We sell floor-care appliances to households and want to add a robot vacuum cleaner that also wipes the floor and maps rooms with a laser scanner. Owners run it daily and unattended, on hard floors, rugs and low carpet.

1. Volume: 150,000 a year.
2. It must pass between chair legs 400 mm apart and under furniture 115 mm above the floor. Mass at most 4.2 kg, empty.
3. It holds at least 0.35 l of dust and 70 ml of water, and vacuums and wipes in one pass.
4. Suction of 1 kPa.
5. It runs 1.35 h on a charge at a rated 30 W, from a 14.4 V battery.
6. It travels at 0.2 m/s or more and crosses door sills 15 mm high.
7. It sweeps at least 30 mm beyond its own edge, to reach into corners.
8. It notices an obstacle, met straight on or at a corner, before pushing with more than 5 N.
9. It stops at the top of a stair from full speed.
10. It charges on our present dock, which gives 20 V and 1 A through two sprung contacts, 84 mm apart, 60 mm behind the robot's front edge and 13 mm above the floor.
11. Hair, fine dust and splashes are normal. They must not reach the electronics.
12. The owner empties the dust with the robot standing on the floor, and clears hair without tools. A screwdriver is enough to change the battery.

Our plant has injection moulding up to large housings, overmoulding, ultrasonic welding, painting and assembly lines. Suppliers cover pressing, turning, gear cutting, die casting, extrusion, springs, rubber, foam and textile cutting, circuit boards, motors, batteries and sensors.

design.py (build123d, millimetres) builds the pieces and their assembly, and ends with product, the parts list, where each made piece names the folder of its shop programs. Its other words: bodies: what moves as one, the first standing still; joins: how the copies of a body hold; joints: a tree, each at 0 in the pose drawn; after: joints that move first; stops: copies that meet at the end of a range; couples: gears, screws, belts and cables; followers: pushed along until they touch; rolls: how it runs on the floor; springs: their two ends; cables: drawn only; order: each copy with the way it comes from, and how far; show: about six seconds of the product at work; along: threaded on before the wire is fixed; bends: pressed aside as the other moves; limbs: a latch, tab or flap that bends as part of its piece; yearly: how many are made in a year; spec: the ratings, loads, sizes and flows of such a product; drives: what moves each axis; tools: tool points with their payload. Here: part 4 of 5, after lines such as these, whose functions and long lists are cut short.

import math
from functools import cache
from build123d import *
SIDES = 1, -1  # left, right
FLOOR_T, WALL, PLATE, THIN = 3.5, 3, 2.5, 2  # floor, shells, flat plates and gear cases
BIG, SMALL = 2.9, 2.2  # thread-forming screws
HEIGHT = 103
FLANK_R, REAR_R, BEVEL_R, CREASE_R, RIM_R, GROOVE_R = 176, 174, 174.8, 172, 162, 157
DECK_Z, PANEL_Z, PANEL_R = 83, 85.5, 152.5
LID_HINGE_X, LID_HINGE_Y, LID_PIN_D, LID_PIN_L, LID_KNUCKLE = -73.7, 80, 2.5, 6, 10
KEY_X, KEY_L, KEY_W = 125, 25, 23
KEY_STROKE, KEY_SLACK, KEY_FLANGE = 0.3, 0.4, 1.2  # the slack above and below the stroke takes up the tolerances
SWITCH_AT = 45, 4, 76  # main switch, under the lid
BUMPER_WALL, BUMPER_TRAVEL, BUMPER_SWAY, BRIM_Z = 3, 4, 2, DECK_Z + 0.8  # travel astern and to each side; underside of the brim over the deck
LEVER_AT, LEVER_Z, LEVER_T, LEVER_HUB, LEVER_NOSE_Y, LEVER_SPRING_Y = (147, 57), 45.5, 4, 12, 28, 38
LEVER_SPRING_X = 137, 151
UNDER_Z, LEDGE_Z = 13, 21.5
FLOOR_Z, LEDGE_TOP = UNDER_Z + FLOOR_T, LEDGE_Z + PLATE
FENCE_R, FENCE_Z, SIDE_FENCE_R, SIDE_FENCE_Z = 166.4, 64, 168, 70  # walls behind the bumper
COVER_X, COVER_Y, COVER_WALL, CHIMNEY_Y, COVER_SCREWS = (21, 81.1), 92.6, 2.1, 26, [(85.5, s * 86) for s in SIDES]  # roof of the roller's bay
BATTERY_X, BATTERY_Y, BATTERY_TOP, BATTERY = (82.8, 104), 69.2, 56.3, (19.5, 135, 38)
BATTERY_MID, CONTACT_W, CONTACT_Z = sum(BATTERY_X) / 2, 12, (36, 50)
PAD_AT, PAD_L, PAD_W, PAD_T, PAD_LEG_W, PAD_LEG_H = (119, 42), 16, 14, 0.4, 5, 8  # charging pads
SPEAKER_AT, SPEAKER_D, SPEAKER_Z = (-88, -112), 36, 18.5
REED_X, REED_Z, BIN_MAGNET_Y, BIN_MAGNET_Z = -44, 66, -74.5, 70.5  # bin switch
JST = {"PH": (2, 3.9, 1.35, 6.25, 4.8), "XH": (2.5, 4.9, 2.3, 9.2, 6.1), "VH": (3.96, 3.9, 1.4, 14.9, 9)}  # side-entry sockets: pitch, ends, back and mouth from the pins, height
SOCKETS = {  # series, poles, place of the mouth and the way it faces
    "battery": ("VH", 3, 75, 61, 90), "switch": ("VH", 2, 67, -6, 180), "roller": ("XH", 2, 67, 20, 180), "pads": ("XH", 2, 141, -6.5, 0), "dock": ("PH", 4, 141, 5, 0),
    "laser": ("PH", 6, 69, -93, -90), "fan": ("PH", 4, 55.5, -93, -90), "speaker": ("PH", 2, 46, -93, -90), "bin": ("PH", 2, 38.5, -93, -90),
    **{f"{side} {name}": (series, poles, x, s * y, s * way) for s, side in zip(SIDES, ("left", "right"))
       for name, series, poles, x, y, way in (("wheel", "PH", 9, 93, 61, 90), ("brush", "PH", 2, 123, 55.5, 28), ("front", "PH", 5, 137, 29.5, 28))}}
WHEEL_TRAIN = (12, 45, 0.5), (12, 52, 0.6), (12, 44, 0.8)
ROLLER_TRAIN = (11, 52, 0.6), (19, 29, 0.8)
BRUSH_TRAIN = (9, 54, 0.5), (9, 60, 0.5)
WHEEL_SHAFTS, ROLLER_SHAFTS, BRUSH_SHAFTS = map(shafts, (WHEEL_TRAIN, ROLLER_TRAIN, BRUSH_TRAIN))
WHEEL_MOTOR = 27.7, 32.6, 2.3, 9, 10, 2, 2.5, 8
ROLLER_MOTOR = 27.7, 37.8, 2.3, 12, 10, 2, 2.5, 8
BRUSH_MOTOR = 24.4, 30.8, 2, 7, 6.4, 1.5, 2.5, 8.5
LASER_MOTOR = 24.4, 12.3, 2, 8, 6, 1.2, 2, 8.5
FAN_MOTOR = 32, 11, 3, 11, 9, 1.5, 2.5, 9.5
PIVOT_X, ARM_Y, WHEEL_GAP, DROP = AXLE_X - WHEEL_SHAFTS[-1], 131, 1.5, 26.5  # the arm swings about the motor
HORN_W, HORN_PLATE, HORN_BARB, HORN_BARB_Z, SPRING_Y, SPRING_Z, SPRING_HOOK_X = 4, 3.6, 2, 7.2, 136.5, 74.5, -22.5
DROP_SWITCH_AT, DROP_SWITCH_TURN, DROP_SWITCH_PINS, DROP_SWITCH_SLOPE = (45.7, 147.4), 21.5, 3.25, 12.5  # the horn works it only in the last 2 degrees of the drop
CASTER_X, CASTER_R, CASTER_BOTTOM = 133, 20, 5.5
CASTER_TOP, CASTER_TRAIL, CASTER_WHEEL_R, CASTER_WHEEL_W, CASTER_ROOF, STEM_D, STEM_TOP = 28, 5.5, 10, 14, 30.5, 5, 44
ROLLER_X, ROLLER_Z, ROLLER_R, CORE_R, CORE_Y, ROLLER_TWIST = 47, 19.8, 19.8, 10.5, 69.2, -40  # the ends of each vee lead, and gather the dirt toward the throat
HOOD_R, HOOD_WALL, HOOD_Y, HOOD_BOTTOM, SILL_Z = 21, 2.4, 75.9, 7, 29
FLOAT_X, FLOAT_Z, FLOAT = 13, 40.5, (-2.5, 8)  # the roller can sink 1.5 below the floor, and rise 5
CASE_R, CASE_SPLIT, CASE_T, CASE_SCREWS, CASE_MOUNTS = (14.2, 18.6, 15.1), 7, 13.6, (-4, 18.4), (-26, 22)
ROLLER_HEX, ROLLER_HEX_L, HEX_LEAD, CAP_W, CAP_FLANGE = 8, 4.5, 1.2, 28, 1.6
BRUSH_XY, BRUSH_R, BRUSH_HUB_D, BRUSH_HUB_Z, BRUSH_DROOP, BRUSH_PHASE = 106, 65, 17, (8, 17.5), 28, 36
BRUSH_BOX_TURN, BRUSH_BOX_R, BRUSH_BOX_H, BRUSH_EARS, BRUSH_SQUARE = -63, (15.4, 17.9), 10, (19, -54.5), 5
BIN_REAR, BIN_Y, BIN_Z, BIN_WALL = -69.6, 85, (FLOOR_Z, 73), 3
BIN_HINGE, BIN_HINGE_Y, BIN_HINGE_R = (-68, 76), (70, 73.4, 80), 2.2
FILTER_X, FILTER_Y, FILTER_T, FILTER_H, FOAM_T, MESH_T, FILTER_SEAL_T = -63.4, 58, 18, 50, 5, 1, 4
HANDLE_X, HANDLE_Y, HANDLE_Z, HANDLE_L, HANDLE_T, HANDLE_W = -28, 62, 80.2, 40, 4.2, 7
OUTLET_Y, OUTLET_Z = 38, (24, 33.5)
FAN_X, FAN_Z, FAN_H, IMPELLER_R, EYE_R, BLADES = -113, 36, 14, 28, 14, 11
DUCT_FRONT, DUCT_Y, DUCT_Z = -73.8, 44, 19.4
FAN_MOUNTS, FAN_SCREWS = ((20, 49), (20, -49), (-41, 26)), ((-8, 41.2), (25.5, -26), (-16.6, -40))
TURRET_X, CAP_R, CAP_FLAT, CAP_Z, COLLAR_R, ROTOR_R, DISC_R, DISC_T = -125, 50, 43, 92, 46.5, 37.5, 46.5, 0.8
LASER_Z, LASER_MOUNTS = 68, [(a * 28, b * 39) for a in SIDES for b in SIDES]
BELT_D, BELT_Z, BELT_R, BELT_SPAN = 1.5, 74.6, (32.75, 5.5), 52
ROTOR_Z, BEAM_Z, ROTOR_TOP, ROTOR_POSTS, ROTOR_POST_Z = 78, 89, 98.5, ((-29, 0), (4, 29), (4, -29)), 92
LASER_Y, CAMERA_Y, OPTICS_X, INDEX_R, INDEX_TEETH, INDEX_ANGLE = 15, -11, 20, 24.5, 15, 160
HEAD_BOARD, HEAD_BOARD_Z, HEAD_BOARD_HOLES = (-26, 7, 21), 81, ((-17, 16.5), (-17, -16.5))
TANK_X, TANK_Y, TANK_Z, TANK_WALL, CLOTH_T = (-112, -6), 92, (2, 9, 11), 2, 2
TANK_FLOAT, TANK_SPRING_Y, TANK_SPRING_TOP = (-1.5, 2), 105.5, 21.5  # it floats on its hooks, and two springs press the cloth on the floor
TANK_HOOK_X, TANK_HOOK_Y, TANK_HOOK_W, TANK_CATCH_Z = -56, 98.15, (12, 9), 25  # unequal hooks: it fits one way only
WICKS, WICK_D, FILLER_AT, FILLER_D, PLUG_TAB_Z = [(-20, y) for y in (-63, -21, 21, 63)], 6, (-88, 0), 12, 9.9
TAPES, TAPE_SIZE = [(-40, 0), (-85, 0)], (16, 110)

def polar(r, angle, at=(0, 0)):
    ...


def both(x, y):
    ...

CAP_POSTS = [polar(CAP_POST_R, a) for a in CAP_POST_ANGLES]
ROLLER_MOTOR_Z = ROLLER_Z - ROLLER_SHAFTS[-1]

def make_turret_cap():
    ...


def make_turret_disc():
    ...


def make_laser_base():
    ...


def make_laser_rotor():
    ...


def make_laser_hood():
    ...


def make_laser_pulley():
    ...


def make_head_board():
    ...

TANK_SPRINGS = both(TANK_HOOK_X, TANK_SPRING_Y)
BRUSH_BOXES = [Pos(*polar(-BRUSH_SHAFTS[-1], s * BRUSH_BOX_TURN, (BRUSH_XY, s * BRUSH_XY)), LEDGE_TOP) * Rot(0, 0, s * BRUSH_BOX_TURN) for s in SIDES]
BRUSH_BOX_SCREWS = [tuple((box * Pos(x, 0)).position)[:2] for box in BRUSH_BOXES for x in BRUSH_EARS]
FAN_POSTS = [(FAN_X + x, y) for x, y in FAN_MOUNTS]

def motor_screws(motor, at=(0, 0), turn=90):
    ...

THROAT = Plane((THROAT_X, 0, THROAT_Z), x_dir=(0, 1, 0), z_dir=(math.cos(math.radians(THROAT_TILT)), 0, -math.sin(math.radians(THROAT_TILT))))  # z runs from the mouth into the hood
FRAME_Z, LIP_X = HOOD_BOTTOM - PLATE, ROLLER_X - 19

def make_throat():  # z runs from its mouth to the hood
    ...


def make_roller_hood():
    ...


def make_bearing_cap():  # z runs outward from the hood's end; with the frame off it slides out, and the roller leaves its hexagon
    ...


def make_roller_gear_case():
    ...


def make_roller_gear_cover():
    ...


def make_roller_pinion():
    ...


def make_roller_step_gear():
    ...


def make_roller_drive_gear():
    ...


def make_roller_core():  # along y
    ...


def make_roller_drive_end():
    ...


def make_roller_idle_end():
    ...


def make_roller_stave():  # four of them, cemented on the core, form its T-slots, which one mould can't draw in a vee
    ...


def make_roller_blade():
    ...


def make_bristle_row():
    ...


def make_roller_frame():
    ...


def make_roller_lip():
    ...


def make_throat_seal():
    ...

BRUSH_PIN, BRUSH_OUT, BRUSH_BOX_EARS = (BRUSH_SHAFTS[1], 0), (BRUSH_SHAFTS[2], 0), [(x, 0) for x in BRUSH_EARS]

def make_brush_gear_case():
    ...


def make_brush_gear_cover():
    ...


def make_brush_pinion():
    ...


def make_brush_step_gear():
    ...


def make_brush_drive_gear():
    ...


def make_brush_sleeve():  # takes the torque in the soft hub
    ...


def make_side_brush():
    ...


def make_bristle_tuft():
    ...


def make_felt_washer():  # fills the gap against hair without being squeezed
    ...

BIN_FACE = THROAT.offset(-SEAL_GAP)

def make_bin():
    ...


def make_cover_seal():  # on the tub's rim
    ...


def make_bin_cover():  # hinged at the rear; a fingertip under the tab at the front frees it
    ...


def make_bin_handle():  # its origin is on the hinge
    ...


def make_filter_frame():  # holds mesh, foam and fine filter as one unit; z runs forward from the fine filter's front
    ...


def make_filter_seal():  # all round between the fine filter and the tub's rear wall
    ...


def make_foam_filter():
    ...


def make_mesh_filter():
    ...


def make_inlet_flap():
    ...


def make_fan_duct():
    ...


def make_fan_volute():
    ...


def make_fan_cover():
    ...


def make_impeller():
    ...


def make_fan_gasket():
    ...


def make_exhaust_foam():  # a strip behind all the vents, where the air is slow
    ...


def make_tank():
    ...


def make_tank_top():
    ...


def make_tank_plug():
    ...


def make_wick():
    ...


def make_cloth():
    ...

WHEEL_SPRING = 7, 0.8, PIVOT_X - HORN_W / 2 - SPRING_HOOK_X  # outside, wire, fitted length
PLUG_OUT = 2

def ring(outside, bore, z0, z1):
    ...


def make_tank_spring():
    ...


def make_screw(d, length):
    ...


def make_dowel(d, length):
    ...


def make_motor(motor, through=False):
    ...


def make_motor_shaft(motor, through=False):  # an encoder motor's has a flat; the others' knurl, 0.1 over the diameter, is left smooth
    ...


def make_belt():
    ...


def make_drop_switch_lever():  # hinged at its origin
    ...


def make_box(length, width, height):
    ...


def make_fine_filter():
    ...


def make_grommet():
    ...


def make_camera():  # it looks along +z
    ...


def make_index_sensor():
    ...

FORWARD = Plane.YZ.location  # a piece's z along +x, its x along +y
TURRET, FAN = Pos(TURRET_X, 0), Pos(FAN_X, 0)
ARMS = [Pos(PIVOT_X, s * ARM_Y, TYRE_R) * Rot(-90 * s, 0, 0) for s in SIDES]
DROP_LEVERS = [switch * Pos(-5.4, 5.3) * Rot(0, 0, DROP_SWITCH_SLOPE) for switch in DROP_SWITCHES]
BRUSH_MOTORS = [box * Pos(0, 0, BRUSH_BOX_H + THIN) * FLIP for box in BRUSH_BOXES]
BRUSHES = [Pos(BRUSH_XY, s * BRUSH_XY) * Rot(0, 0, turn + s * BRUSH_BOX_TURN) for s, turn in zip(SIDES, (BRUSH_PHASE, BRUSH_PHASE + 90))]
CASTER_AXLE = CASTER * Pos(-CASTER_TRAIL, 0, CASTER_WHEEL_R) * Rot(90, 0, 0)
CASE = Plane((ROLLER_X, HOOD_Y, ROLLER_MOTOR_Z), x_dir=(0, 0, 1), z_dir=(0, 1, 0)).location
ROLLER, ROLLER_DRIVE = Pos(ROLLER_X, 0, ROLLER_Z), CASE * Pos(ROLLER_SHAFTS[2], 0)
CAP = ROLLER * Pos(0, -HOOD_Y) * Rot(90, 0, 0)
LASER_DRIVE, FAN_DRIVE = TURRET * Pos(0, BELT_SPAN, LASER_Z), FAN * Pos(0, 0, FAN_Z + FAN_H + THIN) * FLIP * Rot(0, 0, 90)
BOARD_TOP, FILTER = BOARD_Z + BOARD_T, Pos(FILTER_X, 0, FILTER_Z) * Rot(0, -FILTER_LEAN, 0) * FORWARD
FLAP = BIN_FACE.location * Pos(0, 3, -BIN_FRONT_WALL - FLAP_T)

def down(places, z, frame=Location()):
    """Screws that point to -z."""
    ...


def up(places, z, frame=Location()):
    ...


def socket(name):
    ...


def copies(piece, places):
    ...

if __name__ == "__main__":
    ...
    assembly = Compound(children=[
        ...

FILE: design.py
        *copies(make_drop_switch_lever(), DROP_LEVERS),  # Wheel switch lever
        Location() * make_roller_hood(),  # Roller hood-1
        THROAT.location * make_throat(),  # Throat-1
        BIN_FACE.location * make_throat_seal(),  # Throat seal-1
        Location() * make_roller_frame(),  # Roller frame-1
        Pos(LIP_X, 0, FRAME_Z) * Rot(90, 0, 0) * make_roller_lip(),  # Roller lip-1
        CASE * make_roller_gear_case(),  # Roller gear case-1
        CASE * make_roller_gear_cover(),  # Roller gear cover-1
        *copies(make_screw(SMALL, 6.5), down(both(*CASE_SCREWS), CASE_SPLIT + THIN, CASE)),  # Gear cover screw
        *copies(make_screw(BIG, 9.5), down(both(*CASE_MOUNTS), THIN, CASE)),  # Gear case screw
        CASE * Rot(0, 0, 90) * make_motor(ROLLER_MOTOR),  # Roller motor-1
        CASE * make_motor_shaft(ROLLER_MOTOR),  # Roller motor shaft-1
        *copies(make_screw(2.5, 5), down(motor_screws(ROLLER_MOTOR), THIN, CASE)),  # Roller motor screw
        CASE * make_roller_pinion(),  # Roller pinion-1
        CASE * Pos(ROLLER_SHAFTS[1], 0, 0.8) * make_dowel(3, 12),  # Roller gear pin-1
        CASE * Pos(ROLLER_SHAFTS[1], 0) * make_roller_step_gear(),  # Roller step gear-1
        ROLLER_DRIVE * make_roller_drive_gear(),  # Roller drive gear-1
        ROLLER_DRIVE * Pos(0, 0, -3) * ring(19, 13.3, 0, 5),  # Roller bearing outer-1
        ROLLER_DRIVE * Pos(0, 0, -3) * ring(12.9, 10, 0, 5),  # Roller bearing inner-1
        ROLLER * make_roller_core(),  # Roller core-1
        ROLLER_DRIVE * Pos(0, 0, CORE_Y - HOOD_Y) * make_roller_drive_end(),  # Roller drive end-1
        CAP * Pos(0, 0, CORE_Y - HOOD_Y) * make_roller_idle_end(),  # Roller idle end-1
        CAP * Pos(0, 0, CORE_Y - HOOD_Y - 6.5) * make_dowel(3, 14),  # Roller journal-1
        *copies(make_roller_blade(), [ROLLER * Rot(90, 0, turn) for turn in (45, 225)]),  # Roller blade
        *copies(make_bristle_row(), [ROLLER * Rot(90, 0, turn) for turn in (135, 315)]),  # Bristle row
        *copies(make_roller_stave(), [ROLLER * Rot(90, 0, turn) for turn in range(0, 360, 90)]),  # Roller stave
        CAP * make_bearing_cap(),  # Bearing cap-1
        CAP * Pos(0, 0, -4.2) * ring(6, 3.03, 0, 4),  # Roller bush-1
        *copies(make_brush_gear_case(), BRUSH_BOXES),  # Brush gear case
        *copies(make_brush_gear_cover(), BRUSH_BOXES),  # Brush gear cover
        *copies(make_screw(BIG, 13), down(BRUSH_BOX_SCREWS, LEDGE_TOP + BRUSH_BOX_H + THIN)),  # Brush box screw
        *copies(make_motor(BRUSH_MOTOR), [motor * Rot(0, 0, 90) for motor in BRUSH_MOTORS]),  # Brush motor
        *copies(make_motor_shaft(BRUSH_MOTOR), BRUSH_MOTORS),  # Brush motor shaft
        *copies(make_screw(2.5, 5), [p for motor in BRUSH_MOTORS for p in down(motor_screws(BRUSH_MOTOR), THIN, motor)]),  # Brush motor screw
        *copies(make_brush_pinion(), BRUSH_MOTORS),  # Brush pinion
        *copies(make_dowel(1.5, 12), [box * Pos(*BRUSH_PIN, -0.6) for box in BRUSH_BOXES]),  # Brush gear pin
        *copies(make_brush_step_gear(), [box * Pos(*BRUSH_PIN) for box in BRUSH_BOXES]),  # Brush step gear
        *copies(make_brush_drive_gear(), [brush * Pos(0, 0, LEDGE_TOP) for brush in BRUSHES]),  # Brush drive gear
        *copies(make_felt_washer(), down(both(BRUSH_XY, BRUSH_XY), BRUSH_HUB_Z[1])),  # Felt washer
        BRUSHES[0] * make_side_brush(),  # Left side brush-1
        BRUSHES[1] * make_side_brush(),  # Right side brush-1
        *copies(make_brush_sleeve(), BRUSHES),  # Brush sleeve
        *copies(make_bristle_tuft(), [brush * Rot(0, 0, turn) for brush in BRUSHES for turn in (0, 180)]),  # Bristle tuft
        Location() * make_bin(),  # Bin-1
        Location() * make_bin_cover(),  # Bin cover-1
        Pos(0, 0, BIN_Z[1]) * make_cover_seal(),  # Cover seal-1
        *copies(make_dowel(2, 10), [Pos(BIN_HINGE[0], s * BIN_HINGE_Y[0], BIN_HINGE[1]) * Rot(-90 * s, 0, 0) for s in SIDES]),  # Cover pin
        Pos(HANDLE_X, 0, HANDLE_Z) * make_bin_handle(),  # Bin handle-1
        *copies(make_dowel(2, 8), [Pos(HANDLE_X, s * (HANDLE_Y - 4), HANDLE_Z) * Rot(-90 * s, 0, 0) for s in SIDES]),  # Handle pin
        Pos(REED_X - 1.5, BIN_MAGNET_Y, BIN_MAGNET_Z) * FORWARD * make_dowel(10, 3),  # Bin magnet-1
        FLAP * make_inlet_flap(),  # Inlet flap-1
        FILTER * make_fine_filter(),  # Fine filter-1
        FILTER * Pos(0, 0, -FILTER_SEAL_T) * make_filter_seal(),  # Filter seal-1
        FILTER * Pos(0, 0, FILTER_T) * make_foam_filter(),  # Foam filter-1
        FILTER * Pos(0, 0, FILTER_T + FOAM_T) * make_mesh_filter(),  # Mesh filter-1
        FILTER * Pos(0, 0, FILTER_T) * make_filter_frame(),  # Filter frame-1
        FAN * make_fan_duct(),  # Fan duct-1
        FAN * make_fan_volute(),  # Fan volute-1
        FAN * make_fan_cover(),  # Fan cover-1
        *copies(make_screw(SMALL, 9.5), down(FAN_SCREWS, FAN_Z + FAN_H + THIN, FAN)),  # Fan cover screw
        FAN_DRIVE * make_motor(FAN_MOTOR),  # Fan motor-1
        FAN_DRIVE * make_motor_shaft(FAN_MOTOR),  # Fan motor shaft-1
        *copies(make_screw(2.5, 5), down(motor_screws(FAN_MOTOR, turn=0), THIN, FAN_DRIVE)),  # Fan motor screw
        FAN * make_impeller(),  # Impeller-1
        *copies(make_grommet(), down(FAN_POSTS, FAN_Z)),  # Fan grommet
        *copies(ring(7, 3.2, 0, 0.5), down(FAN_POSTS, FAN_Z + 3.6)),  # Fan washer
        *copies(make_screw(SMALL, 9.5), down(FAN_POSTS, FAN_Z + 4.1)),  # Fan screw
        Pos(DUCT_FRONT - 0.1, 0, sum(OUTLET_Z) / 2) * FORWARD * make_fan_gasket(),  # Fan gasket-1
        Location() * make_exhaust_foam(),  # Exhaust foam-1
        TURRET * make_turret_cap(),  # Turret cap-1
        TURRET * Pos(0, 0, HEIGHT - DISC_T) * make_turret_disc(),  # Turret disc-1
        *copies(make_screw(SMALL, 9.5), up(CAP_POSTS, DECK_Z, TURRET)),  # Cap screw
        TURRET * make_laser_base(),  # Laser base-1
        *copies(make_screw(BIG, 9.5), up(LASER_MOUNTS, LASER_Z, TURRET)),  # Laser screw
        TURRET * Pos(0, 0, LASER_Z + 0.8) * ring(32, 24.2, 0, 7),  # Laser bearing outer-1
        TURRET * Pos(0, 0, LASER_Z + 0.8) * ring(23.8, 20, 0, 7),  # Laser bearing inner-1
        TURRET * Pos(0, 0, LASER_Z + 2) * ring(11.5, 7.95, 0, 4),  # Fixed coil-1
        TURRET * Pos(0, 0, LASER_Z + 2) * ring(15.8, 12.5, 0, 4),  # Rotor coil-1
        TURRET * Pos(0, 0, LASER_Z + 1) * make_dowel(2.95, 5.3),  # Data photodiode-1
        LASER_DRIVE * make_motor(LASER_MOTOR),  # Laser motor-1
        LASER_DRIVE * make_motor_shaft(LASER_MOTOR),  # Laser motor shaft-1
        *copies(make_screw(2, 5), down(motor_screws(LASER_MOTOR, turn=0), THIN, LASER_DRIVE)),  # Laser motor screw
        TURRET * Pos(0, BELT_SPAN) * make_laser_pulley(),  # Laser pulley-1
        TURRET * Pos(0, 0, BELT_Z) * Rot(0, 0, -90) * make_belt(),  # Laser belt-1
        TURRET * make_laser_rotor(),  # Laser rotor-1
        TURRET * make_laser_hood(),  # Laser hood-1
        *copies(make_screw(SMALL, 9.5), down(ROTOR_POSTS, ROTOR_POST_Z + THIN, TURRET)),  # Hood screw
        TURRET * Pos(0, 0, HEAD_BOARD_Z) * make_head_board(),  # Head board-1
        *copies(make_screw(SMALL, 6.5), down(HEAD_BOARD_HOLES, HEAD_BOARD_Z + 1, TURRET)),  # Head board screw
        TURRET * Pos(OPTICS_X - 7, LASER_Y, BEAM_Z) * FORWARD * make_dowel(8, 16),  # Laser diode-1
        TURRET * Pos(OPTICS_X, CAMERA_Y, BEAM_Z) * FORWARD * make_camera(),  # Line camera-1
        TURRET * Rot(0, 0, INDEX_ANGLE) * Pos(INDEX_R, 0, ROTOR_Z - THIN) * make_index_sensor(),  # Index sensor-1
        Location() * make_tank(),  # Tank-1
        Location() * make_tank_top(),  # Tank top-1
        *copies(make_tank_spring(), down(TANK_SPRINGS, TANK_Z[2])),  # Tank spring
        Pos(*FILLER_AT) * make_tank_plug(),  # Tank plug-1
        *copies(make_wick(), down(WICKS, CLOTH_T)),  # Wick
        *copies(make_box(*TAPE_SIZE, 0.8), down(TAPES, CLOTH_T)),  # Cloth tape
        Location() * make_cloth(),  # Cloth-1
    ])


# The product


def every(name, count, first=1):
    return [f"{name}-{k}" for k in range(first, first + count)]


def one(*names):
    return [f"{name}-1" for name in names]


def put(what, way=None, travel=30, **more):
    return {"put": [what] if isinstance(what, str) else what, **({"from": way, "travel": travel} if way else {}), **more}


def group(name, *steps):
    return {"group": name, "steps": list(steps)}


def spot(place):
    return [round(v, 3) for v in place.position]


def hinge(name, on, at, axis, **more):
    return {"name": name, "type": "hinge", "on": on, "moves": name, "at": list(at), "axis": axis, **more}


def mesh(follows, drive, stage, between):
    return {"follows": follows, "drive": drive, "ratio": -stage[1] / stage[0], "between": between}


def made(material, finish, *names, **more):
    return {name: {"folder": name.lower().replace(" ", "_"), "material": material, "finish": finish, **more} for name in names}


def bought(what, *names, **more):
    return {name: {"bought": what, **more} for name in names}


def motor(what, name, sizes, grams):
    threads = [{"male": False, "d": sizes[6], "pitch": {2: 0.4, 2.5: 0.45}[sizes[6]], "from": [x, 0, 0], "to": [x, 0, -4]} for x in (sizes[7], -sizes[7])]
    return {**bought(what, name, material="steel", finish="zinc steel", grams=grams, threads=threads), **bought(what, name + " shaft", material="steel", finish="steel")}


UP, DOWN, AHEAD, ASTERN, LEFT, RIGHT = [0, 0, 1], [0, 0, -1], [1, 0, 0], [-1, 0, 0], [0, 1, 0], [0, -1, 0]
INTO_BIN = [round(-v, 4) for v in THROAT.z_dir]
GREY, BLACK, GLOSS, WHITE, CLEAR_GREY = "#4b4a4d paint", "#1b1b1d plastic", "#2a2c32 plastic", "#e9e7df plastic", "clear"
WHEEL_MOTOR_NAME = "brushed DC motor 365, 12 V, 6000 rpm, 8 mN m rated, 2 A stall, D shaft, with Hall encoder"
KINDS = [row[:2] for row in SOCKETS.values()]
PLUGS = [copy for kind in dict.fromkeys(KINDS) for copy in every("Plug %s%d" % kind, KINDS.count(kind))]

pieces = {
    **{f"Plug {series}{poles}": {"bought": f"JST {series} side-entry socket with its keyed plug, {poles} poles", "material": "PA6", "finish": "white plastic"} for series, poles in KINDS},
    **made("ABS V0", BLACK, "Chassis", "Bay cover"),
    **made("ABS", BLACK, "Bumper strip", "Battery door", "Roller hood", "Throat", "Roller frame", "Roller core", "Roller stave", "Filter frame", "Tank", "Tank top"),
    **made("PP", BLACK, "Brush sleeve"),
    **made("PC-ABS", GREY, "Top shell", "Bumper"),
    **made("PBT-GF30", BLACK, "Fan duct", "Fan volute", "Fan cover", "Impeller"),
    **made("ABS", GLOSS, "Left flank trim", "Right flank trim"),
    **made("ABS", "#333336 plastic", "Turret cap"),
    **made("PC", "#333336 plastic", "Bin handle"),
    **made("PC", "#454a55 plastic", "Deck panel", "Lid", "Key"),
    **made("acrylic", "#08080c plastic", "Bumper window", "Dock window"),
    **made("PC", BLACK, "Laser base", "Laser rotor", "Laser hood"),
    **made("PC", CLEAR_GREY, "Bin", "Bin cover", "Light guide"),
    **made("PA6-GF30", BLACK, "Left wheel housing", "Right wheel housing", "Left arm case", "Right arm case", "Left arm cover", "Right arm cover", "Roller gear case", "Roller gear cover", "Brush gear case", "Brush gear cover"),
    **made("PA6", "#1e1e22 plastic", "Wheel", "Caster wheel"),
    **made("PA6", WHITE, "Wheel pinion", "Second wheel gear", "Roller step gear", "Brush step gear"),
    **made("acetal (POM)", WHITE, "First wheel gear", "Axle gear", "Roller drive gear", "Brush drive gear", "Laser pulley"),
    **made("acetal (POM)", BLACK, "Caster fork", "Bearing cap", "Bumper lever"),  # carbon black makes the lever's flag opaque to the barrier's infrared
    **made("ABS", "#d9a520 plastic", "Roller drive end", "Roller idle end"),
    **made("TPU", "#606063 rubber", "Tyre"),
    **made("TPE", "#a8353a rubber", "Left side brush", folder="side_brush"),
    **made("TPE", "#6f7f2c rubber", "Right side brush", folder="side_brush"),
    **made("rubber NBR", "#e0902a rubber", "Roller blade"),
    **made("rubber NBR", "black rubber", "Roller lip", "Inlet flap"),
    **made("silicone", "grey rubber", "Tank plug"),
    **made("foam", "black foam", "Throat seal", "Filter seal", "Cover seal", "Fan gasket", "Exhaust foam", "Foam filter", "Battery pad"),
    **made("felt", "white felt", "Wick"),
    **made("felt", "dark grey felt", "Felt washer"),
    **made("fabric", "white fabric", "Mesh filter"),
    **made("fabric", "#26282c fabric", "Cloth"),
    **made("brass C360", "brass", "Roller pinion", "Brush pinion"),
    **made("cold-heading steel C10C", "zinc steel", "Caster stem"),
    **made("spring steel", "steel", "Wheel spring", "Lever spring"),
    **made("stainless steel 304", "stainless steel", "Tank spring"),
    **made("brass C260", "nickel", "Charging pad"),
    **made("aluminium 5052-H32", "aluminium", "Turret disc"),
    **made("FR4", "green", "Main board", "Head board"),
    **bought("TAPPING 2.9x13", "Shell screw", "Brush box screw"),
    **bought("TAPPING 2.9x9.5", "Door screw", "Board screw", "Housing screw", "Wheel screw", "Gear case screw", "Laser screw", "Bay cover screw"),
    **bought("TAPPING 2.2x6.5", "Strip screw", "Lever screw", "Barrier screw", "Sensor screw", "Arm screw", "Gear cover screw", "Head board screw", "Panel screw"),
    **bought("TAPPING 2.2x9.5", "Fan screw", "Fan cover screw", "Cap screw", "Hood screw"),
    **bought("ISO7045 M2.5x5", "Wheel motor screw", "Roller motor screw", "Brush motor screw", "Fan motor screw"),  # all motor screws have a thread-locking patch, which is left out
    **bought("ISO7045 M2x5", "Laser motor screw"),
    **bought("ISO7089 M2.5", "Lever washer"),
    **bought("ISO7089 M3", "Fan washer"),
    **bought("ISO2338 1.5x12", "Brush gear pin"),
    **bought("half-length grooved pin 2 x 8, ISO 8741", "Handle pin", material="steel", finish="steel", grams=0.2),
    **bought("half-length grooved pin 2 x 10, ISO 8741", "Cover pin", material="steel", finish="steel", grams=0.25),
    **bought("ISO2338 2x14", "First gear pin"),
    **bought("ISO2338 2x16", "Second gear pin"),
    **bought("ISO2338 2.5x16", "Lid pin"),
    **bought("ISO2338 3x12", "Roller gear pin"),
    **bought("half-length grooved pin 3 x 14, ISO 8741", "Roller journal", material="steel", finish="steel", grams=0.8),  # grooves and knurls of the pins are left smooth
    **bought("steel pin 3 x 36 with one knurled end", "Caster axle", material="steel", finish="steel", grams=2),
    **bought("BEARING 688", "Axle bearing outer", "Axle bearing inner"),
    **bought("BEARING 6800", "Roller bearing outer", "Roller bearing inner"),
    **bought("BEARING 6804", "Laser bearing outer", "Laser bearing inner"),
    **bought("MAGNET 6x3", "Lid magnet"),
    **bought("MAGNET 10x3", "Bin magnet"),
    **bought("SWITCH rocker", "Main switch"),
    **bought("sintered bronze bush 3 x 6 x 4", "Roller bush", material="sintered bronze", finish="bronze", grams=0.6),
    **motor(WHEEL_MOTOR_NAME, "Wheel motor", WHEEL_MOTOR, 62),
    **bought(WHEEL_MOTOR_NAME, "Encoder board", material="FR4", finish="green", grams=2),
    **bought(WHEEL_MOTOR_NAME, "Encoder disc", material="ferrite", finish="black plastic", grams=2),
    **motor("brushed DC motor, 385 can with flux ring, 12 V, 9500 rpm, 8 mN m rated, 3 A stall, knurled shaft", "Roller motor", ROLLER_MOTOR, 82),
    **motor("brushed DC motor 370, 12 V, 6800 rpm, 2 mN m rated, 1 A stall, knurled shaft", "Brush motor", BRUSH_MOTOR, 51),
    **motor("flat brushed DC motor, 300 can, 5 V, 2400 rpm, 0.6 mN m rated, 0.3 A stall, knurled shaft", "Laser motor", LASER_MOTOR, 22),
    **motor("brushless DC blower motor with driver and speed signal, 14.4 V, 14 W, 14000 rpm, knurled shaft", "Fan motor", FAN_MOTOR, 48),

    **bought("round drive belt 1.5 mm, endless, 225 long", "Laser belt", material="silicone", finish="black rubber", grams=0.5, flexible=True),
    **bought("subminiature microswitch with lever, 13 x 6, 3 A", "Wheel switch", material="pbt", finish="black plastic", grams=0.5),
    **bought("subminiature microswitch with lever, 13 x 6, 3 A", "Wheel switch lever", material="stainless steel 301", finish="stainless steel", grams=0.1),
    **bought("tactile switch 6 x 6 x 5, 3.2 N", "Key switch", "Key switch button", material="PA6", finish="black plastic", grams=0.15),
    **bought("lithium-ion battery pack 4S1P 18650, 14.4 V 3350 mAh, with protection board, thermistor, contact pads at one end and a key groove at the other", "Battery", material="cells in PVC sleeve", finish="#2f62b0 plastic", grams=215),
    **bought("spring-leaf battery connector, 3 poles, 4 pitch, 5 A", "Battery contacts", material="phosphor bronze", finish="black plastic", grams=1.8),  # its plastic body and its terminals are one piece
    **bought("spring-leaf battery connector, 3 poles, 4 pitch, 5 A", "Battery leaf", material="phosphor bronze", finish="gold", grams=0.06, flexible=True),
    **bought("reflective infrared drop sensor module, 3.3 V 0.05 W", "Drop sensor", material="PC", finish="black plastic", grams=2.5),
    **bought("reflective infrared obstacle sensor module, 3.3 V 0.05 W", "Obstacle sensor", material="PC", finish="black plastic", grams=1.5),
    **bought("infrared dock receiver and obstacle sensor module, 3.3 V 0.05 W", "Dock receiver", material="PC", finish="black plastic", grams=3),
    **bought("slotted light barrier with lug, 3.3 V 0.03 W", "Light barrier", material="PC", finish="black plastic", grams=1),
    **bought("slotted light barrier, 3.3 V 0.03 W", "Index sensor", material="PC", finish="black plastic", grams=0.3),
    **bought("reed switch in a flat case, 0.5 A", "Bin switch", material="ABS", finish="white plastic", grams=0.6),
    **bought("voice speaker, 36 mm, 8 ohm 0.5 W", "Speaker", material="zinc steel", finish="zinc steel", grams=9),
    **bought("Linux processor module with 2.4 GHz Wi-Fi, 5 V 1.5 W", "Mapping module", material="FR4", finish="#1f5a3a plastic", grams=14),
    **bought("infrared laser diode module 8 x 16, 780 nm, class 1, 3.3 V 0.1 W", "Laser diode", material="brass", finish="brass", grams=4),
    **bought("line-scan camera module with M12 lens, 3.3 V 0.2 W", "Line camera", material="PC", finish="black plastic", grams=6),
    **bought("air-core power coil 8 x 11.5 x 4, 100 uH, 1.4 ohm", "Fixed coil", material="copper", finish="copper", grams=1.2),
    **bought("air-core power coil 12.5 x 15.8 x 4, 47 uH", "Rotor coil", material="copper", finish="copper", grams=1.6),
    **bought("infrared photodiode 3 mm", "Data photodiode", material="epoxy", finish="black plastic", grams=0.1),
    **bought("rubber grommet for a 7 mm hole, 5 bore, 2 mm panel", "Fan grommet", material="rubber", finish="black rubber", grams=0.3),
    **bought("pleated fine-dust filter cassette 116 x 50 x 18", "Fine filter", material="paper in an ABS frame", finish="white plastic", grams=18),
    **bought("nylon bristle strip, 138 long", "Bristle row", material="nylon bristles", finish="black plastic", grams=2.5, flexible=True),
    **bought("bundle of nylon bristles 0.15, 60 long", "Bristle tuft", material="nylon bristles", finish="#26262a plastic", grams=0.4, flexible=True),
    **bought("hook-and-loop tape pair 16 x 110, hook side self-adhesive", "Cloth tape", material="fabric", finish="black fabric", grams=1),  # the pair is one piece; the cloth peels off between its halves
}

bodies = {
    "body": one("Chassis"),
    "bumper": one("Bumper", "Bumper window", "Dock window", "Bumper strip") + every("Strip screw", 4),
    "lid": one("Lid", "Lid magnet") + every("Lid pin", 2),
    "key": one("Key"),
    "key switch": one("Key switch button"),
    "bin": one("Bin", "Inlet flap", "Throat seal", "Cover seal", "Filter seal", "Fine filter", "Foam filter", "Mesh filter", "Filter frame"),
    "bin cover": one("Bin cover", "Bin magnet") + every("Cover pin", 2),
    "tank": one("Tank", "Tank top", "Tank plug", "Cloth") + every("Wick", 4) + every("Cloth tape", 2),
    "bin handle": one("Bin handle") + every("Handle pin", 2),
    "caster swivel": one("Caster fork", "Caster stem", "Caster axle"),
    "caster wheel": one("Caster wheel"),
    "roller float": one("Roller hood", "Throat", "Roller frame", "Roller lip", "Roller gear case", "Roller gear cover", "Roller motor", "Roller gear pin", "Roller bearing outer", "Bearing cap", "Roller bush")
    + every("Gear cover screw", 2) + every("Gear case screw", 2) + every("Roller motor screw", 2),
    "roller": one("Roller core", "Roller drive end", "Roller idle end", "Roller journal", "Roller drive gear", "Roller bearing inner") + every("Roller blade", 2) + every("Bristle row", 2) + every("Roller stave", 4),
    "roller step gear": one("Roller step gear"),
    "roller rotor": one("Roller motor shaft", "Roller pinion"),
    "fan": one("Fan motor shaft", "Impeller"),
    "laser head": one("Laser rotor", "Laser hood", "Laser bearing inner", "Rotor coil", "Head board", "Laser diode", "Line camera", "Index sensor") + every("Hood screw", 3) + every("Head board screw", 2),
    "laser rotor": one("Laser motor shaft", "Laser pulley"),
}
LID_OPEN, HANDLE_OPEN, BIN_OUT, COVER_OPEN, LATCH_OPEN = 106.8, 181.5, 260, 221.5, 6
joints = [
    {"name": "bumper", "type": "slide", "on": "body", "moves": "bumper", "at": [FLANK_R, 0, LEVER_Z], "axis": ASTERN, "range": [0, BUMPER_TRAVEL]},  # it floats: a blow from one side swings it about the far pin of its strip, and trips the near lever first; only the straight stroke is a joint
    hinge("lid", "body", (LID_HINGE_X, 0, DECK_Z), RIGHT, range=[0, LID_OPEN], holds_by="hand"),  # two magnets keep it shut, and its weight keeps it open past upright
    {"name": "key", "type": "slide", "on": "body", "moves": "key", "at": [KEY_X, 0, PANEL_Z], "axis": DOWN, "range": [-KEY_SLACK, KEY_STROKE], "holds_by": "hand"},  # the spring inside the switch returns it
    {"name": "key switch", "type": "slide", "on": "body", "moves": "key switch", "at": [KEY_X, 0, BOARD_TOP], "axis": DOWN, "range": [0, KEY_STROKE]},
    {"name": "bin", "type": "slide", "on": "body", "moves": "bin", "at": [HANDLE_X, 0, BIN_Z[1]], "axis": UP, "range": [0, BIN_OUT], "comes_out": True, "holds_by": "hand", "after": {"lid": LID_OPEN}},
    hinge("bin cover", "bin", (BIN_HINGE[0], 0, BIN_HINGE[1]), RIGHT, range=[0, COVER_OPEN], holds_by=one("Bin cover", "Bin"), after={"lid": LID_OPEN, "bin": BIN_OUT, "bin latch": LATCH_OPEN}),
    hinge("bin handle", "bin cover", (HANDLE_X, 0, HANDLE_Z), RIGHT, range=[0, HANDLE_OPEN], after={"lid": LID_OPEN}),
    {"name": "tank", "type": "slide", "on": "body", "moves": "tank", "at": [TANK_HOOK_X, 0, TANK_Z[2]], "axis": UP, "range": list(TANK_FLOAT), "holds_by": "load", "lifted": True},  # it stands on its cloth
    hinge("caster swivel", "body", (CASTER_X, 0, CASTER_ROOF), UP),
    hinge("caster wheel", "caster swivel", spot(CASTER_AXLE), LEFT),
    hinge("roller float", "body", (FLOAT_X, 0, FLOAT_Z), RIGHT, range=list(FLOAT), holds_by="load", lifted=True),  # its weight lies on the bristles; carpet lifts it, and it follows a dip
    hinge("roller", "roller float", spot(ROLLER), LEFT),
    hinge("roller step gear", "roller float", spot(CASE * Pos(ROLLER_SHAFTS[1], 0)), LEFT),
    hinge("roller rotor", "roller float", spot(CASE), LEFT),
    hinge("fan", "body", spot(FAN_DRIVE), UP),
    hinge("laser head", "body", (TURRET_X, 0, BELT_Z), UP),
    hinge("laser rotor", "body", spot(LASER_DRIVE), UP),
]
couples = [
    mesh("roller step gear", "roller", ROLLER_TRAIN[1], one("Roller step gear", "Roller drive gear")),
    mesh("roller rotor", "roller step gear", ROLLER_TRAIN[0], one("Roller pinion", "Roller step gear")),
    {"follows": "laser rotor", "drive": "laser head", "between": one("Laser pulley", "Laser rotor"), "belt": "Laser belt-1"},
]
drives = [
    {"joint": "roller", "by": one("Roller motor", "Roller motor shaft"), "rated": 0.047, "peak": 0.2, "speed": 7000},
    {"joint": "fan", "by": one("Fan motor", "Fan motor shaft"), "rated": 0.007, "peak": 0.015, "speed": 84000},
    {"joint": "laser head", "by": one("Laser motor", "Laser motor shaft"), "rated": 0.003, "peak": 0.015, "speed": 1800},
]
stops = [
    {"joint": "bumper", "at": 0, "between": one("Bumper strip", "Chassis")},
    {"joint": "bumper", "at": BUMPER_TRAVEL, "between": one("Bumper strip", "Chassis")},
    {"joint": "lid", "at": 0, "between": one("Lid", "Top shell")},
    {"joint": "lid", "at": LID_OPEN, "between": one("Lid", "Turret cap")},
    {"joint": "key", "at": -KEY_SLACK, "between": one("Key", "Deck panel")},
    {"joint": "key", "at": KEY_STROKE, "between": one("Key", "Key switch button")},
    {"joint": "bin", "at": 0, "between": one("Bin", "Chassis")},
    {"joint": "bin handle", "at": 0, "between": one("Bin handle", "Bin cover")},
    {"joint": "bin handle", "at": HANDLE_OPEN, "between": one("Bin handle", "Bin cover")},
    {"joint": "bin cover", "at": 0, "between": one("Bin cover", "Bin")},
    {"joint": "bin cover", "at": COVER_OPEN, "between": one("Bin cover", "Bin")},
    {"joint": "roller float", "at": FLOAT[0], "between": one("Roller hood", "Chassis")},
    {"joint": "roller float", "at": FLOAT[1], "between": one("Roller gear case", "Top shell")},
    *[{"joint": "tank", "at": at, "between": one("Tank top", "Chassis")} for at in TANK_FLOAT],
]
followers, springs = [{"joint": "key switch", "between": one("Key switch button", "Key"), "toward": -1}], []
joins = [[f"{a}-1", f"{b}-1", how] for a, b, how in (  # flat glue joints are double-sided tape, and the welds ultrasonic
    ("Left flank trim", "Top shell", "glue"), ("Right flank trim", "Top shell", "glue"), ("Light guide", "Deck panel", "glue"), ("Main switch", "Top shell", "snap"), ("Turret disc", "Turret cap", "glue"),
    ("Bumper window", "Bumper", "glue"), ("Dock window", "Bumper", "glue"), ("Dock receiver", "Chassis", "glue"), ("Speaker", "Chassis", "glue"), ("Bin switch", "Chassis", "glue"),
    ("Mapping module", "Main board", "solder"), ("Key switch", "Main board", "solder"), ("Caster stem", "Caster fork", "press"), ("Caster axle", "Caster fork", "press"),
    ("Throat", "Roller hood", "glue"), ("Throat seal", "Bin", "glue"), ("Roller frame", "Roller hood", "snap"), ("Roller lip", "Roller frame", "glue"), ("Roller pinion", "Roller motor shaft", "press"),
    ("Roller bearing outer", "Roller gear case", "glue"), ("Roller bearing inner", "Roller drive gear", "press"),
    ("Roller drive end", "Roller core", "glue"), ("Roller idle end", "Roller core", "glue"), ("Roller journal", "Roller idle end", "press"), ("Roller bush", "Bearing cap", "press"),
    ("Cover seal", "Bin", "glue"), ("Bin magnet", "Bin cover", "glue"), ("Filter seal", "Fine filter", "glue"), ("Fine filter", "Filter frame", "press"),
    ("Lid magnet", "Lid", "glue"), ("Battery contacts", "Chassis", "glue"), ("Battery pad", "Chassis", "glue"),
    ("Inlet flap", "Bin", "glue"),  # along its top edge only
    ("Fan duct", "Fan volute", "weld"), ("Impeller", "Fan motor shaft", "press"), ("Fan gasket", "Fan duct", "glue"), ("Exhaust foam", "Top shell", "glue"),
    ("Laser bearing outer", "Laser base", "press"), ("Laser bearing inner", "Laser rotor", "press"), ("Fixed coil", "Laser base", "glue"), ("Data photodiode", "Laser base", "glue"),
    ("Rotor coil", "Laser rotor", "glue"), ("Laser diode", "Laser rotor", "glue"), ("Line camera", "Laser rotor", "glue"), ("Index sensor", "Laser rotor", "glue"), ("Laser pulley", "Laser motor shaft", "press"),
    ("Tank top", "Tank", "weld"), ("Tank top", "Chassis", "snap"), ("Tank plug", "Tank top", "press"))]
joins += [[a, f"{b}-1", how] for name, count, b, how in (
    ("Obstacle sensor", 4, "Chassis", "glue"), ("Charging pad", 2, "Chassis", "glue"), ("Lid pin", 2, "Lid", "glue"), ("Roller stave", 4, "Roller core", "glue"), ("Cover pin", 2, "Bin cover", "press"),
    ("Handle pin", 2, "Bin handle", "press"), ("Wick", 4, "Tank", "press"), ("Cloth tape", 2, "Tank", "glue"), ("Cloth tape", 2, "Cloth", "sew")) for a in every(name, count)]
joins += [[plug, "Main board-1", "solder"] for plug in PLUGS] + [["Lid magnet-2", "Top shell-1", "glue"]]
side_groups = []

for k, (s, side) in enumerate(zip(SIDES, ("left", "right")), 1):
    def own(*names):
        return [f"{name}-{k}" for name in names]

    def share(name, count):
        return every(name, count, (k - 1) * count + 1)

    case, cover, housing, hub = one(*[f"{side.title()} {name}" for name in ("arm case", "arm cover", "wheel housing", "side brush")])
    arm, box, out, inward = ARMS[k - 1], BRUSH_BOXES[k - 1], [0, s, 0], [0, -s, 0]
    bodies |= {
        f"{side} suspension": [case, cover] + own("Wheel motor", "Encoder board", "First gear pin", "Second gear pin", "Axle bearing outer") + share("Arm screw", 4) + share("Wheel motor screw", 2),
        f"{side} wheel": own("Wheel", "Tyre", "Wheel screw", "Axle gear", "Axle bearing inner"),
        f"{side} second gear": own("Second wheel gear"),
        f"{side} first gear": own("First wheel gear"),
        f"{side} wheel rotor": own("Wheel motor shaft", "Wheel pinion", "Encoder disc"),
        f"{side} wheel switch": own("Wheel switch lever"),
        f"{side} brush": [hub] + own("Brush sleeve", "Brush drive gear", "Felt washer") + share("Bristle tuft", 2),
        f"{side} brush gear": own("Brush step gear"),
        f"{side} brush rotor": own("Brush motor shaft", "Brush pinion"),
        f"{side} lever": own("Bumper lever"),
    }
    joints += [
        hinge(f"{side} suspension", "body", spot(arm), RIGHT, range=[0, DROP], lifted=True),
        *[hinge(f"{side} {name}", f"{side} suspension", spot(arm * Pos(x, 0)), LEFT) for name, x in zip(("wheel rotor", "first gear", "second gear", "wheel"), WHEEL_SHAFTS)],
        hinge(f"{side} wheel switch", "body", spot(DROP_LEVERS[k - 1]), [0, 0, -s], range=[0, DROP_SWITCH_SLOPE - 2]),
        *[hinge(f"{side} {name}", "body", spot(box * Pos(x, 0)), UP) for name, x in zip(("brush rotor", "brush gear", "brush"), BRUSH_SHAFTS)],
        hinge(f"{side} lever", "body", (LEVER_AT[0], s * LEVER_AT[1], LEVER_Z), [0, 0, -s], range=[0, 8]),
    ]
    couples += [
        mesh(f"{side} second gear", f"{side} wheel", WHEEL_TRAIN[2], own("Second wheel gear", "Axle gear")),
        mesh(f"{side} first gear", f"{side} second gear", WHEEL_TRAIN[1], own("First wheel gear", "Second wheel gear")),
        mesh(f"{side} wheel rotor", f"{side} first gear", WHEEL_TRAIN[0], own("Wheel pinion", "First wheel gear")),
        mesh(f"{side} brush gear", f"{side} brush", BRUSH_TRAIN[1], own("Brush step gear", "Brush drive gear")),
        mesh(f"{side} brush rotor", f"{side} brush gear", BRUSH_TRAIN[0], own("Brush pinion", "Brush step gear")),
    ]
    drives += [
        {"joint": f"{side} wheel", "by": own("Wheel motor", "Wheel motor shaft"), "rated": 0.35, "peak": 0.9, "speed": 390},
        {"joint": f"{side} brush", "by": own("Brush motor", "Brush motor shaft"), "rated": 0.05, "peak": 0.2, "speed": 900},
    ]
    stops += [{"joint": f"{side} suspension", "at": at, "between": [case, housing]} for at in (0, DROP)]
    followers += [{"joint": f"{side} lever", "between": own("Bumper lever") + one("Bumper"), "toward": -1}, {"joint": f"{side} wheel switch", "between": own("Wheel switch lever") + [case], "toward": -1}]
    springs += [
        {"copy": f"Wheel spring-{k}", "from": ["body", [SPRING_HOOK_X, s * SPRING_Y, SPRING_Z]], "to": [f"{side} suspension", [SPRING_HOOK_X + WHEEL_SPRING[2], s * SPRING_Y, SPRING_Z]]},
        {"copy": f"Lever spring-{k}", "from": ["body", [LEVER_SPRING_X[0], s * LEVER_SPRING_Y, LEVER_Z]], "to": [f"{side} lever", [LEVER_SPRING_X[1], s * LEVER_SPRING_Y, LEVER_Z]]},
        {"copy": f"Tank spring-{k}", "from": ["tank", [*TANK_SPRINGS[k - 1], TANK_Z[2]]], "to": ["body", [*TANK_SPRINGS[k - 1], TANK_SPRING_TOP]]},
    ]
    joins += [[a, hub, "overmould"] for a in share("Bristle tuft", 2) + own("Brush sleeve")] + [
        [*own("Axle bearing outer"), case, "glue"], [*own("Axle bearing inner", "Axle gear"), "press"], [*own("Wheel pinion", "Wheel motor shaft"), "press"], [*own("Tyre", "Wheel"), "overmould"], [*own("Wheel switch"), housing, "glue"],
        [*own("Brush pinion", "Brush motor shaft"), "press"], [*own("Brush sleeve", "Brush drive gear"), "snap"]]
    side_groups += [
        group(f"{side} wheel", put(own("Wheel")), put(own("Tyre"), out)),  # the tyre is moulded on
        group(f"{side} wheel motor", put(own("Wheel motor", "Wheel motor shaft", "Encoder board", "Encoder disc")), put(own("Wheel pinion"), out)),
        # teeth, gear pins and plain bearings of arm and brush drive get PAO grease with PTFE, NLGI 2, before the covers go on
        group(f"{side} arm", put(case), put(own("Axle bearing outer", "Axle bearing inner"), inward), put(f"@{side} wheel motor", inward, 60), put(share("Wheel motor screw", 2), out),
              put(own("First gear pin", "Second gear pin"), out), put(own("Axle gear"), out), put(own("First wheel gear"), out), put(own("Second wheel gear"), out), put(cover, out),
              put(share("Arm screw", 4), out), put(f"@{side} wheel", inward, 50), put(own("Wheel screw"), inward)),
        group(f"{side} brush motor", put(own("Brush motor", "Brush motor shaft")), put(own("Brush pinion"), DOWN), put(own("Brush gear cover"), DOWN), put(share("Brush motor screw", 2), DOWN)),
        group(f"{side} brush drive", put(own("Brush gear case")), put(own("Brush gear pin"), UP), put(own("Brush drive gear"), UP), put(own("Brush step gear"), UP), put(f"@{side} brush motor", UP)),
        group(f"{side} brush", put(share("Bristle tuft", 2)), put(hub, UP), put(own("Brush sleeve"), UP)),  # the hub is moulded round bristles and sleeve
    ]

order = side_groups + [
    group("caster", put("Caster fork-1"), put("Caster wheel-1", DOWN), put("Caster axle-1", RIGHT, 45)),
    group("roller", put("Roller core-1"), put("Roller drive end-1", LEFT), put("Roller idle end-1", RIGHT), put("Roller journal-1", RIGHT),
          *[put(name, [round(v, 4) for v in (math.cos(math.radians(a)), 0, math.sin(math.radians(a)))])
            for name, a in zip(every("Roller blade", 2) + every("Bristle row", 2) + every("Roller stave", 4), (45, 225, 135, 315, 0, 90, 180, 270))]),
    group("bearing cap", put("Bearing cap-1"), put("Roller bush-1", LEFT)),
    group("roller with cap", put("@roller"), put("@bearing cap", RIGHT)),
    group("roller motor", put(one("Roller motor", "Roller motor shaft")), put("Roller pinion-1", LEFT)),
    # teeth, gear pin and plain bearing get PAO grease with PTFE, NLGI 2, before the cover goes on
    group("roller drive", put("Roller gear case-1"), put(one("Roller bearing outer", "Roller bearing inner"), LEFT), put("@roller motor", RIGHT, 60), put(every("Roller motor screw", 2), LEFT),
          put("Roller gear pin-1", LEFT), put("Roller drive gear-1", LEFT), put("Roller step gear-1", LEFT), put("Roller gear cover-1", LEFT), put(every("Gear cover screw", 2), LEFT)),
    group("roller frame", put("Roller frame-1"), put("Roller lip-1", DOWN)),
    group("roller unit", put("Roller hood-1"), put("@roller drive", LEFT, 70), put(every("Gear case screw", 2), LEFT), put("Throat-1", INTO_BIN)),
    group("fan rotor", put("Fan cover-1"), put(one("Fan motor", "Fan motor shaft"), UP), put(every("Fan motor screw", 2), DOWN), put("Impeller-1", DOWN)),
    group("fan", put("Fan volute-1"), put("Fan duct-1", DOWN), put(every("Fan grommet", 3), UP), put("@fan rotor", UP), put(every("Fan cover screw", 3), UP)),
    group("laser head", put("Laser rotor-1"), put(one("Rotor coil", "Index sensor"), DOWN), put(one("Laser diode", "Line camera"), UP), put("Head board-1", UP), put(every("Head board screw", 2), UP),
          put("Laser hood-1", UP), put(every("Hood screw", 3), UP)),
    group("laser", put("Laser base-1"), put(one("Laser bearing outer", "Laser bearing inner"), UP), put(one("Fixed coil", "Data photodiode"), UP), put(one("Laser motor", "Laser motor shaft"), DOWN),
          put(every("Laser motor screw", 2), UP), put("Laser pulley-1", UP), put("@laser head", UP, 40), put("Laser belt-1", in_place="wound")),  # the belt is stretched over both pulleys
    group("lid", put("Lid-1"), put("Lid pin-1", LEFT), put("Lid pin-2", RIGHT), put("Lid magnet-1", DOWN)),
    group("top", put("Top shell-1"), put("Left flank trim-1", [-0.64, 0.6, 0.48]), put("Right flank trim-1", [-0.64, -0.6, 0.48]), put("Exhaust foam-1", DOWN, 60), put("Main switch-1", UP, 40), put("Lid magnet-2", UP, 40),
          put("Key-1", UP), put("@lid", UP), put("Deck panel-1", UP), put(every("Panel screw", 8), DOWN, 70), put("Light guide-1", UP),
          put("Turret cap-1", UP), put("Turret disc-1", UP), put(every("Cap screw", 4), DOWN, 80), put("@laser", DOWN, 90), put(every("Laser screw", 4), DOWN, 70)),
    group("board", put("Main board-1"), put(["Mapping module-1"] + PLUGS, UP), put(one("Key switch", "Key switch button"), UP)),
    group("bumper", put("Bumper-1"), put(one("Bumper window", "Dock window"), AHEAD, 170)),
    group("filter", put("Filter frame-1"), put("Mesh filter-1", ASTERN), put("Foam filter-1", ASTERN), put("Fine filter-1", ASTERN), put("Filter seal-1", ASTERN)),
    group("bin cover", put("Bin cover-1"), put("Bin magnet-1", UP), put("Bin handle-1", UP), put("Handle pin-1", LEFT), put("Handle pin-2", RIGHT)),
    group("bin", put("Bin-1"), put("Throat seal-1", AHEAD), put("Inlet flap-1", path=[[-8, 0, 3], [0, 0, 60]]), put("Cover seal-1", UP), put("@filter", UP, 65), put("@bin cover", path=[[1, 0, 0], [0, 0, 30]]),
          put("Cover pin-1", LEFT), put("Cover pin-2", RIGHT)),
    group("tank", put("Tank-1"), put(every("Wick", 4), DOWN), put("Tank top-1", UP), put("Tank plug-1", UP), put(every("Tank spring", 2), UP), put(every("Cloth tape", 2), DOWN), put("Cloth-1", DOWN)),
    put("Chassis-1"),
    put(every("Charging pad", 2), DOWN),
    put(every("Drop sensor", 4), UP, 70), put(every("Sensor screw", 4), UP, 70),
    put(every("Obstacle sensor", 4) + one("Dock receiver", "Speaker", "Bin switch"), UP, 70),
    put(one("Battery contacts") + every("Battery leaf", 3), UP, 70), put("Battery pad-1", path=[[0, 3, 0], [0, 0, -60]]),
    put("@caster", DOWN, 40), put("Caster stem-1", UP, 70),
    put(every("Bumper lever", 2), UP, 50), put(every("Lever washer", 2), UP, 50), put(every("Lever screw", 2), UP, 50), put(every("Lever spring", 2), UP, 50),
    *[put(name, path=[[0, -5.5 * s, 0], [0, 0, 50]]) for name, s in zip(every("Light barrier", 2), SIDES)], put(every("Barrier screw", 2), UP, 50),
    put("@left brush drive", UP, 80), put("@right brush drive", UP, 80), put(every("Brush box screw", 4), UP, 70),
    put("@roller unit", UP, 90), put("Bay cover-1", UP, 60), put(every("Bay cover screw", 2), UP, 50),
    put("@left arm", UP, 90), put("@right arm", UP, 90), put(one("Left wheel housing", "Right wheel housing"), UP, 60), put(every("Housing screw", 6), UP, 60),
    put(one("Wheel switch", "Wheel switch lever"), UP), put(["Wheel switch-2", "Wheel switch lever-2"], UP), put(every("Wheel spring", 2), UP),
    put("@fan", UP, 70), put(every("Fan washer", 3), UP, 50), put(every("Fan screw", 3), UP, 60), put("Fan gasket-1", path=[[15, 0, 0], [0, 0, 70]]),
    put("@board", UP, 40), put(every("Board screw", 4), UP, 40),
    put("@bin", UP, 80), put("@top", UP, 80), put(every("Shell screw", 6), DOWN, 90),
    put("@bumper", AHEAD, 190), put("Bumper strip-1", DOWN), put(every("Strip screw", 4), DOWN),
    put("Battery-1", DOWN, 60), put("Battery door-1", DOWN), put(every("Door screw", 2), DOWN),
    put("@roller with cap", path=[[0, -ROLLER_HEX_L - 0.1, 0], [0, 0, -60]]), put("@roller frame", DOWN), put(every("Felt washer", 2), DOWN), put("@left brush", DOWN), put("@right brush", DOWN), put("@tank", DOWN, 35),
]


def cores(d, finishes, start, points, end, first=(0, 2, 0), last=None):
    """Cores that run side by side through points (x, y, z), or (x, y, z, body) where they move.

    start and end are their directions there; first and last are the steps from one core to the next at the terminals."""
    runs = [(Vector(b[:3]) - Vector(a[:3])).normalized() for a, b in zip(points, points[1:])]
    ways = [way.normalized() for way in [Vector(start)] + [a + b for a, b in zip(runs, runs[1:])] + [Vector(end)]]
    steps = [Vector(first)]
    for way in ways[1:]:
        steps.append((steps[-1] - way * steps[-1].dot(way)).normalized() * d)
    steps[-1] = Vector(last) if last else steps[-1]
    return [{"d": d, "finish": finish, "through": [[(*p, "body")[3], [round(v, 2) for v in Vector(p[:3]) + step * (n - (len(finishes) - 1) / 2)], [round(v, 3) for v in way]] for p, step, way in zip(points, steps, ways)]}
            for n, finish in enumerate(finishes)]


def lead(name, pin, d, finishes, points, end, s=1, last=None):
    """Cores from a plug of the main board, centred on a pin; s = -1 mirrors their way to the right side."""
    series, poles, _, _, way = SOCKETS[name]
    pitch = JST[series][0] * (-1 if name.startswith("left") else 1)
    mouth = spot(socket(name) * Pos(PLUG_OUT, (pin - (poles + 1) / 2) * pitch, JST[series][4] / 2))
    *points, end, last = [p and (p[0], s * p[1], *p[2:]) for p in (*points, end, last)]
    return cores(d, finishes, (*polar(1, way), 0), [mouth] + points, end, (*polar(pitch, way + 90), 0), last)


def on_head(*points):
    return [(TURRET_X + x, y, z, "laser head") for x, y, z in points]


RED, DARK, YELLOW, BLUE, ORANGE = "red plastic", "black plastic", "yellow plastic", "blue plastic", "orange plastic"
PAD_LEG = PAD_AT[0] + (PAD_L - PAD_T) / 2, PAD_AT[1], UNDER_Z - PAD_T + PAD_LEG_H
INDEX_AT = polar(INDEX_R, INDEX_ANGLE)
HEAD_PADS = {"coil": (-7, 0), "index": INDEX_AT, "laser": (3, LASER_Y), "camera": (3, CAMERA_Y)}
LASER_PITCH = 1.5  # the laser's lead ends in a keyed JST ZH plug, which fits no other place on the head board

# Supply rails
#   14.4 V, 5 A fuse: battery -> fuse -> main switch -> drives. About 2 A in work. The main switch cuts all.
#   20 V, 1 A: dock -> charging pads -> blocking diode -> BQ24650, which charges at 0.93 A to 16.76 V by the pack's thermistor, wakes a flat pack and needs no controller.
#   5 V, 1.5 A: pack or dock, each through a diode -> TPS5430 -> mapping module, laser motor, power coil, amplifier. The controller holds it on, and lets go at 12 V.
#   3.3 V, 0.3 A: AMS1117 -> controller, gyro, sensors, encoders.   3.3 V, 0.15 A on the laser head: rotor coil -> bridge rectifier and Zener diode -> MCP1700.
# Drivers and inputs, by socket
#   wheel (2): DRV8870 bridge limited to 1.2 A; encoder A and B on a timer; wheel switch; side drop sensor and side obstacle sensor on the ADC.
#     Speed is ramped at 0.5 m/s2, under half of what lifts the caster with a full bin.
#     Going ahead, a drop sensor or the bumper overrides the ramp: both bridges brake at their current limit within 10 ms.
#     The robot counts as lifted, and stops, when both wheel switches have been shut for 1 s and the drop sensors see no floor.
#   roller, brush (2): a low-side AO3400 with freewheel diode and shunt each; the controller cuts them at 1.1 A for 2 s and at 0.45 A.   fan: 14.4 V, PWM out and speed in.
#   laser: an AO3400 for the motor; a DRV8838 bridge drives the power coil at 150 kHz through 15 nF.
#   front (2): drop sensor, obstacle sensor and the bumper's light barrier.   dock: receiver and middle obstacle sensor.   speaker: PAM8302.   bin: reed switch.
# A sheathed cable is drawn as one core, though it holds three (sensors), four (encoder, dock receiver) or five (camera), which share the supply poles of their plug
PAIR, BACK = (RED, DARK), LASER_Z - LASER_MOTOR[1] - 1.5
cables = [
    *lead("battery", 2, 1.8, (RED, YELLOW, DARK), [(77, 71, 65.5), (86, 77, 64), (94.5, 86, 53), (BATTERY_MID, 82, 42.6), (BATTERY_MID, BATTERY_Y + 5, 42)], RIGHT, last=(-4, 0, 0)),
    # the main switch's loop lets the top shell be lifted off
    *lead("switch", 1.5, 1.8, (RED, RED), [(57, -13, 67.5), (57, -28, 73.3), (58, -60, 73.6), (46, -75, 73.6), (34, -60, 73.6), (35, -28, 73.3), (42, -13, 65.5), (SWITCH_AT[0], 1.6, 63.6)], LEFT, last=(-7, 0, 0)),
    *lead("roller", 1, 1.5, [RED], [(58, 21.5, 68), (53.6, CHIMNEY_Y + 1, 74), (55, 31.5, 66), (ROLLER_X + ROLLER_MOTOR[0] / 3, HOOD_Y - ROLLER_MOTOR[1] - 2.5, ROLLER_MOTOR_Z, "roller float")], (0, 0.6, -0.8)),
    *lead("roller", 2, 1.5, [DARK], [(55, 19.5, 67), (51.4, CHIMNEY_Y + 1, 74), (44, 32, 70), (ROLLER_X - ROLLER_MOTOR[0] / 3, HOOD_Y - ROLLER_MOTOR[1] - 2.5, ROLLER_MOTOR_Z, "roller float")], (0, 0.6, -0.8)),
    *lead("pads", 2, 1.5, [RED], [(150, -5, 57.5), (143, -2, 51), (128, 2, 51), (119, 14, 48), (122, 35, 38), PAD_LEG], DOWN),
    *lead("pads", 1, 1.5, [DARK], [(150, 8, 57), (143, 8, 50.5), (128, 7, 51), (119, 16, 48), (122, 35, 38), PAD_LEG], DOWN, -1),
    *lead("dock", 2.5, 2.2, [YELLOW], [(FENCE_R - 4, 0, 56)], AHEAD),
    *lead("bin", 1.5, 0.9, (BLUE, DARK), [(32, -101, 64), (15, -99, 65), (-10, -96, REED_Z), (REED_X + 7, -94.5, REED_Z)], ASTERN),
    *lead("speaker", 1.5, 0.9, (YELLOW, DARK), [(40, -102, 66), (25, -102, 68), (-30, -102, 71.5), (-66, -102, 72), (-80, -101, 62), (-83, -100, 40), (SPEAKER_AT[0] + 4, SPEAKER_AT[1] + 11, SPEAKER_Z + 3)], DOWN),
    *lead("fan", 2.5, 1.1, (RED, DARK, BLUE, YELLOW), [(52, -103, 66), (42, -103, 70), (25, -100, 72), (-30, -99, 74), (-66, -99, 73), (-85, -92, 68), (-103, -70, 66), (-112, -40, 62), (FAN_X, -FAN_MOTOR[0] / 2, 60)], LEFT),
    *lead("laser", 1.5, 0.7, (YELLOW, DARK), [(62, -104, 66), (52, -103, 74), (30, -96.5, 77), (-30, -96, 78), (-66, -96, 77), (-84, -83, 70), (-110, -70, 68.5), (-122, -40, 65), (TURRET_X, -16, 64.6), (TURRET_X, -4, 64.4), (TURRET_X, 0, LASER_Z + 1)], UP),
    *lead("laser", 3.5, 0.7, (RED, BLUE), [(66, -105, 66), (54, -105, 75), (30, -99, 77), (-30, -98, 78), (-66, -98, 77), (-86, -86, 70), (-112, -74, 68), (-128, -40, 62), (TURRET_X - 6.5, -9, 60), (TURRET_X - 5.6, 0, LASER_Z - 2), (TURRET_X - 5.6, 0, LASER_Z + 2)], UP),
    *lead("laser", 5.5, 0.9, PAIR, [(70, -106, 66), (58, -108, 74), (34, -102, 77), (-30, -101, 78), (-66, -101, 77), (-78, -90, 69), (-79, -40, 66), (-80, 0, 65), (-100, 24, 60), (TURRET_X + 6, 34, 56.5), (TURRET_X, BELT_SPAN - 1.3, BACK)], LEFT, last=(-2 * LASER_MOTOR[0] / 3, 0, 0)),
    *cores(0.8, ("copper", "copper"), UP, on_head((*HEAD_PADS["coil"], LASER_Z + 6), (*HEAD_PADS["coil"], HEAD_BOARD_Z)), UP, last=(0, 2, 0)),
    *cores(1.6, [YELLOW], UP, on_head((*INDEX_AT, ROTOR_Z - THIN), (*INDEX_AT, HEAD_BOARD_Z)), UP),
    *cores(0.8, PAIR, UP, on_head((*HEAD_PADS["laser"], HEAD_BOARD_Z + 1), (OPTICS_X - 7, LASER_Y, BEAM_Z)), AHEAD, (0, LASER_PITCH, 0), (0, 2, 0)),
    *cores(2, [ORANGE], UP, on_head((*HEAD_PADS["camera"], HEAD_BOARD_Z + 1), (OPTICS_X - 8, CAMERA_Y, BEAM_Z + 1)), AHEAD),
]
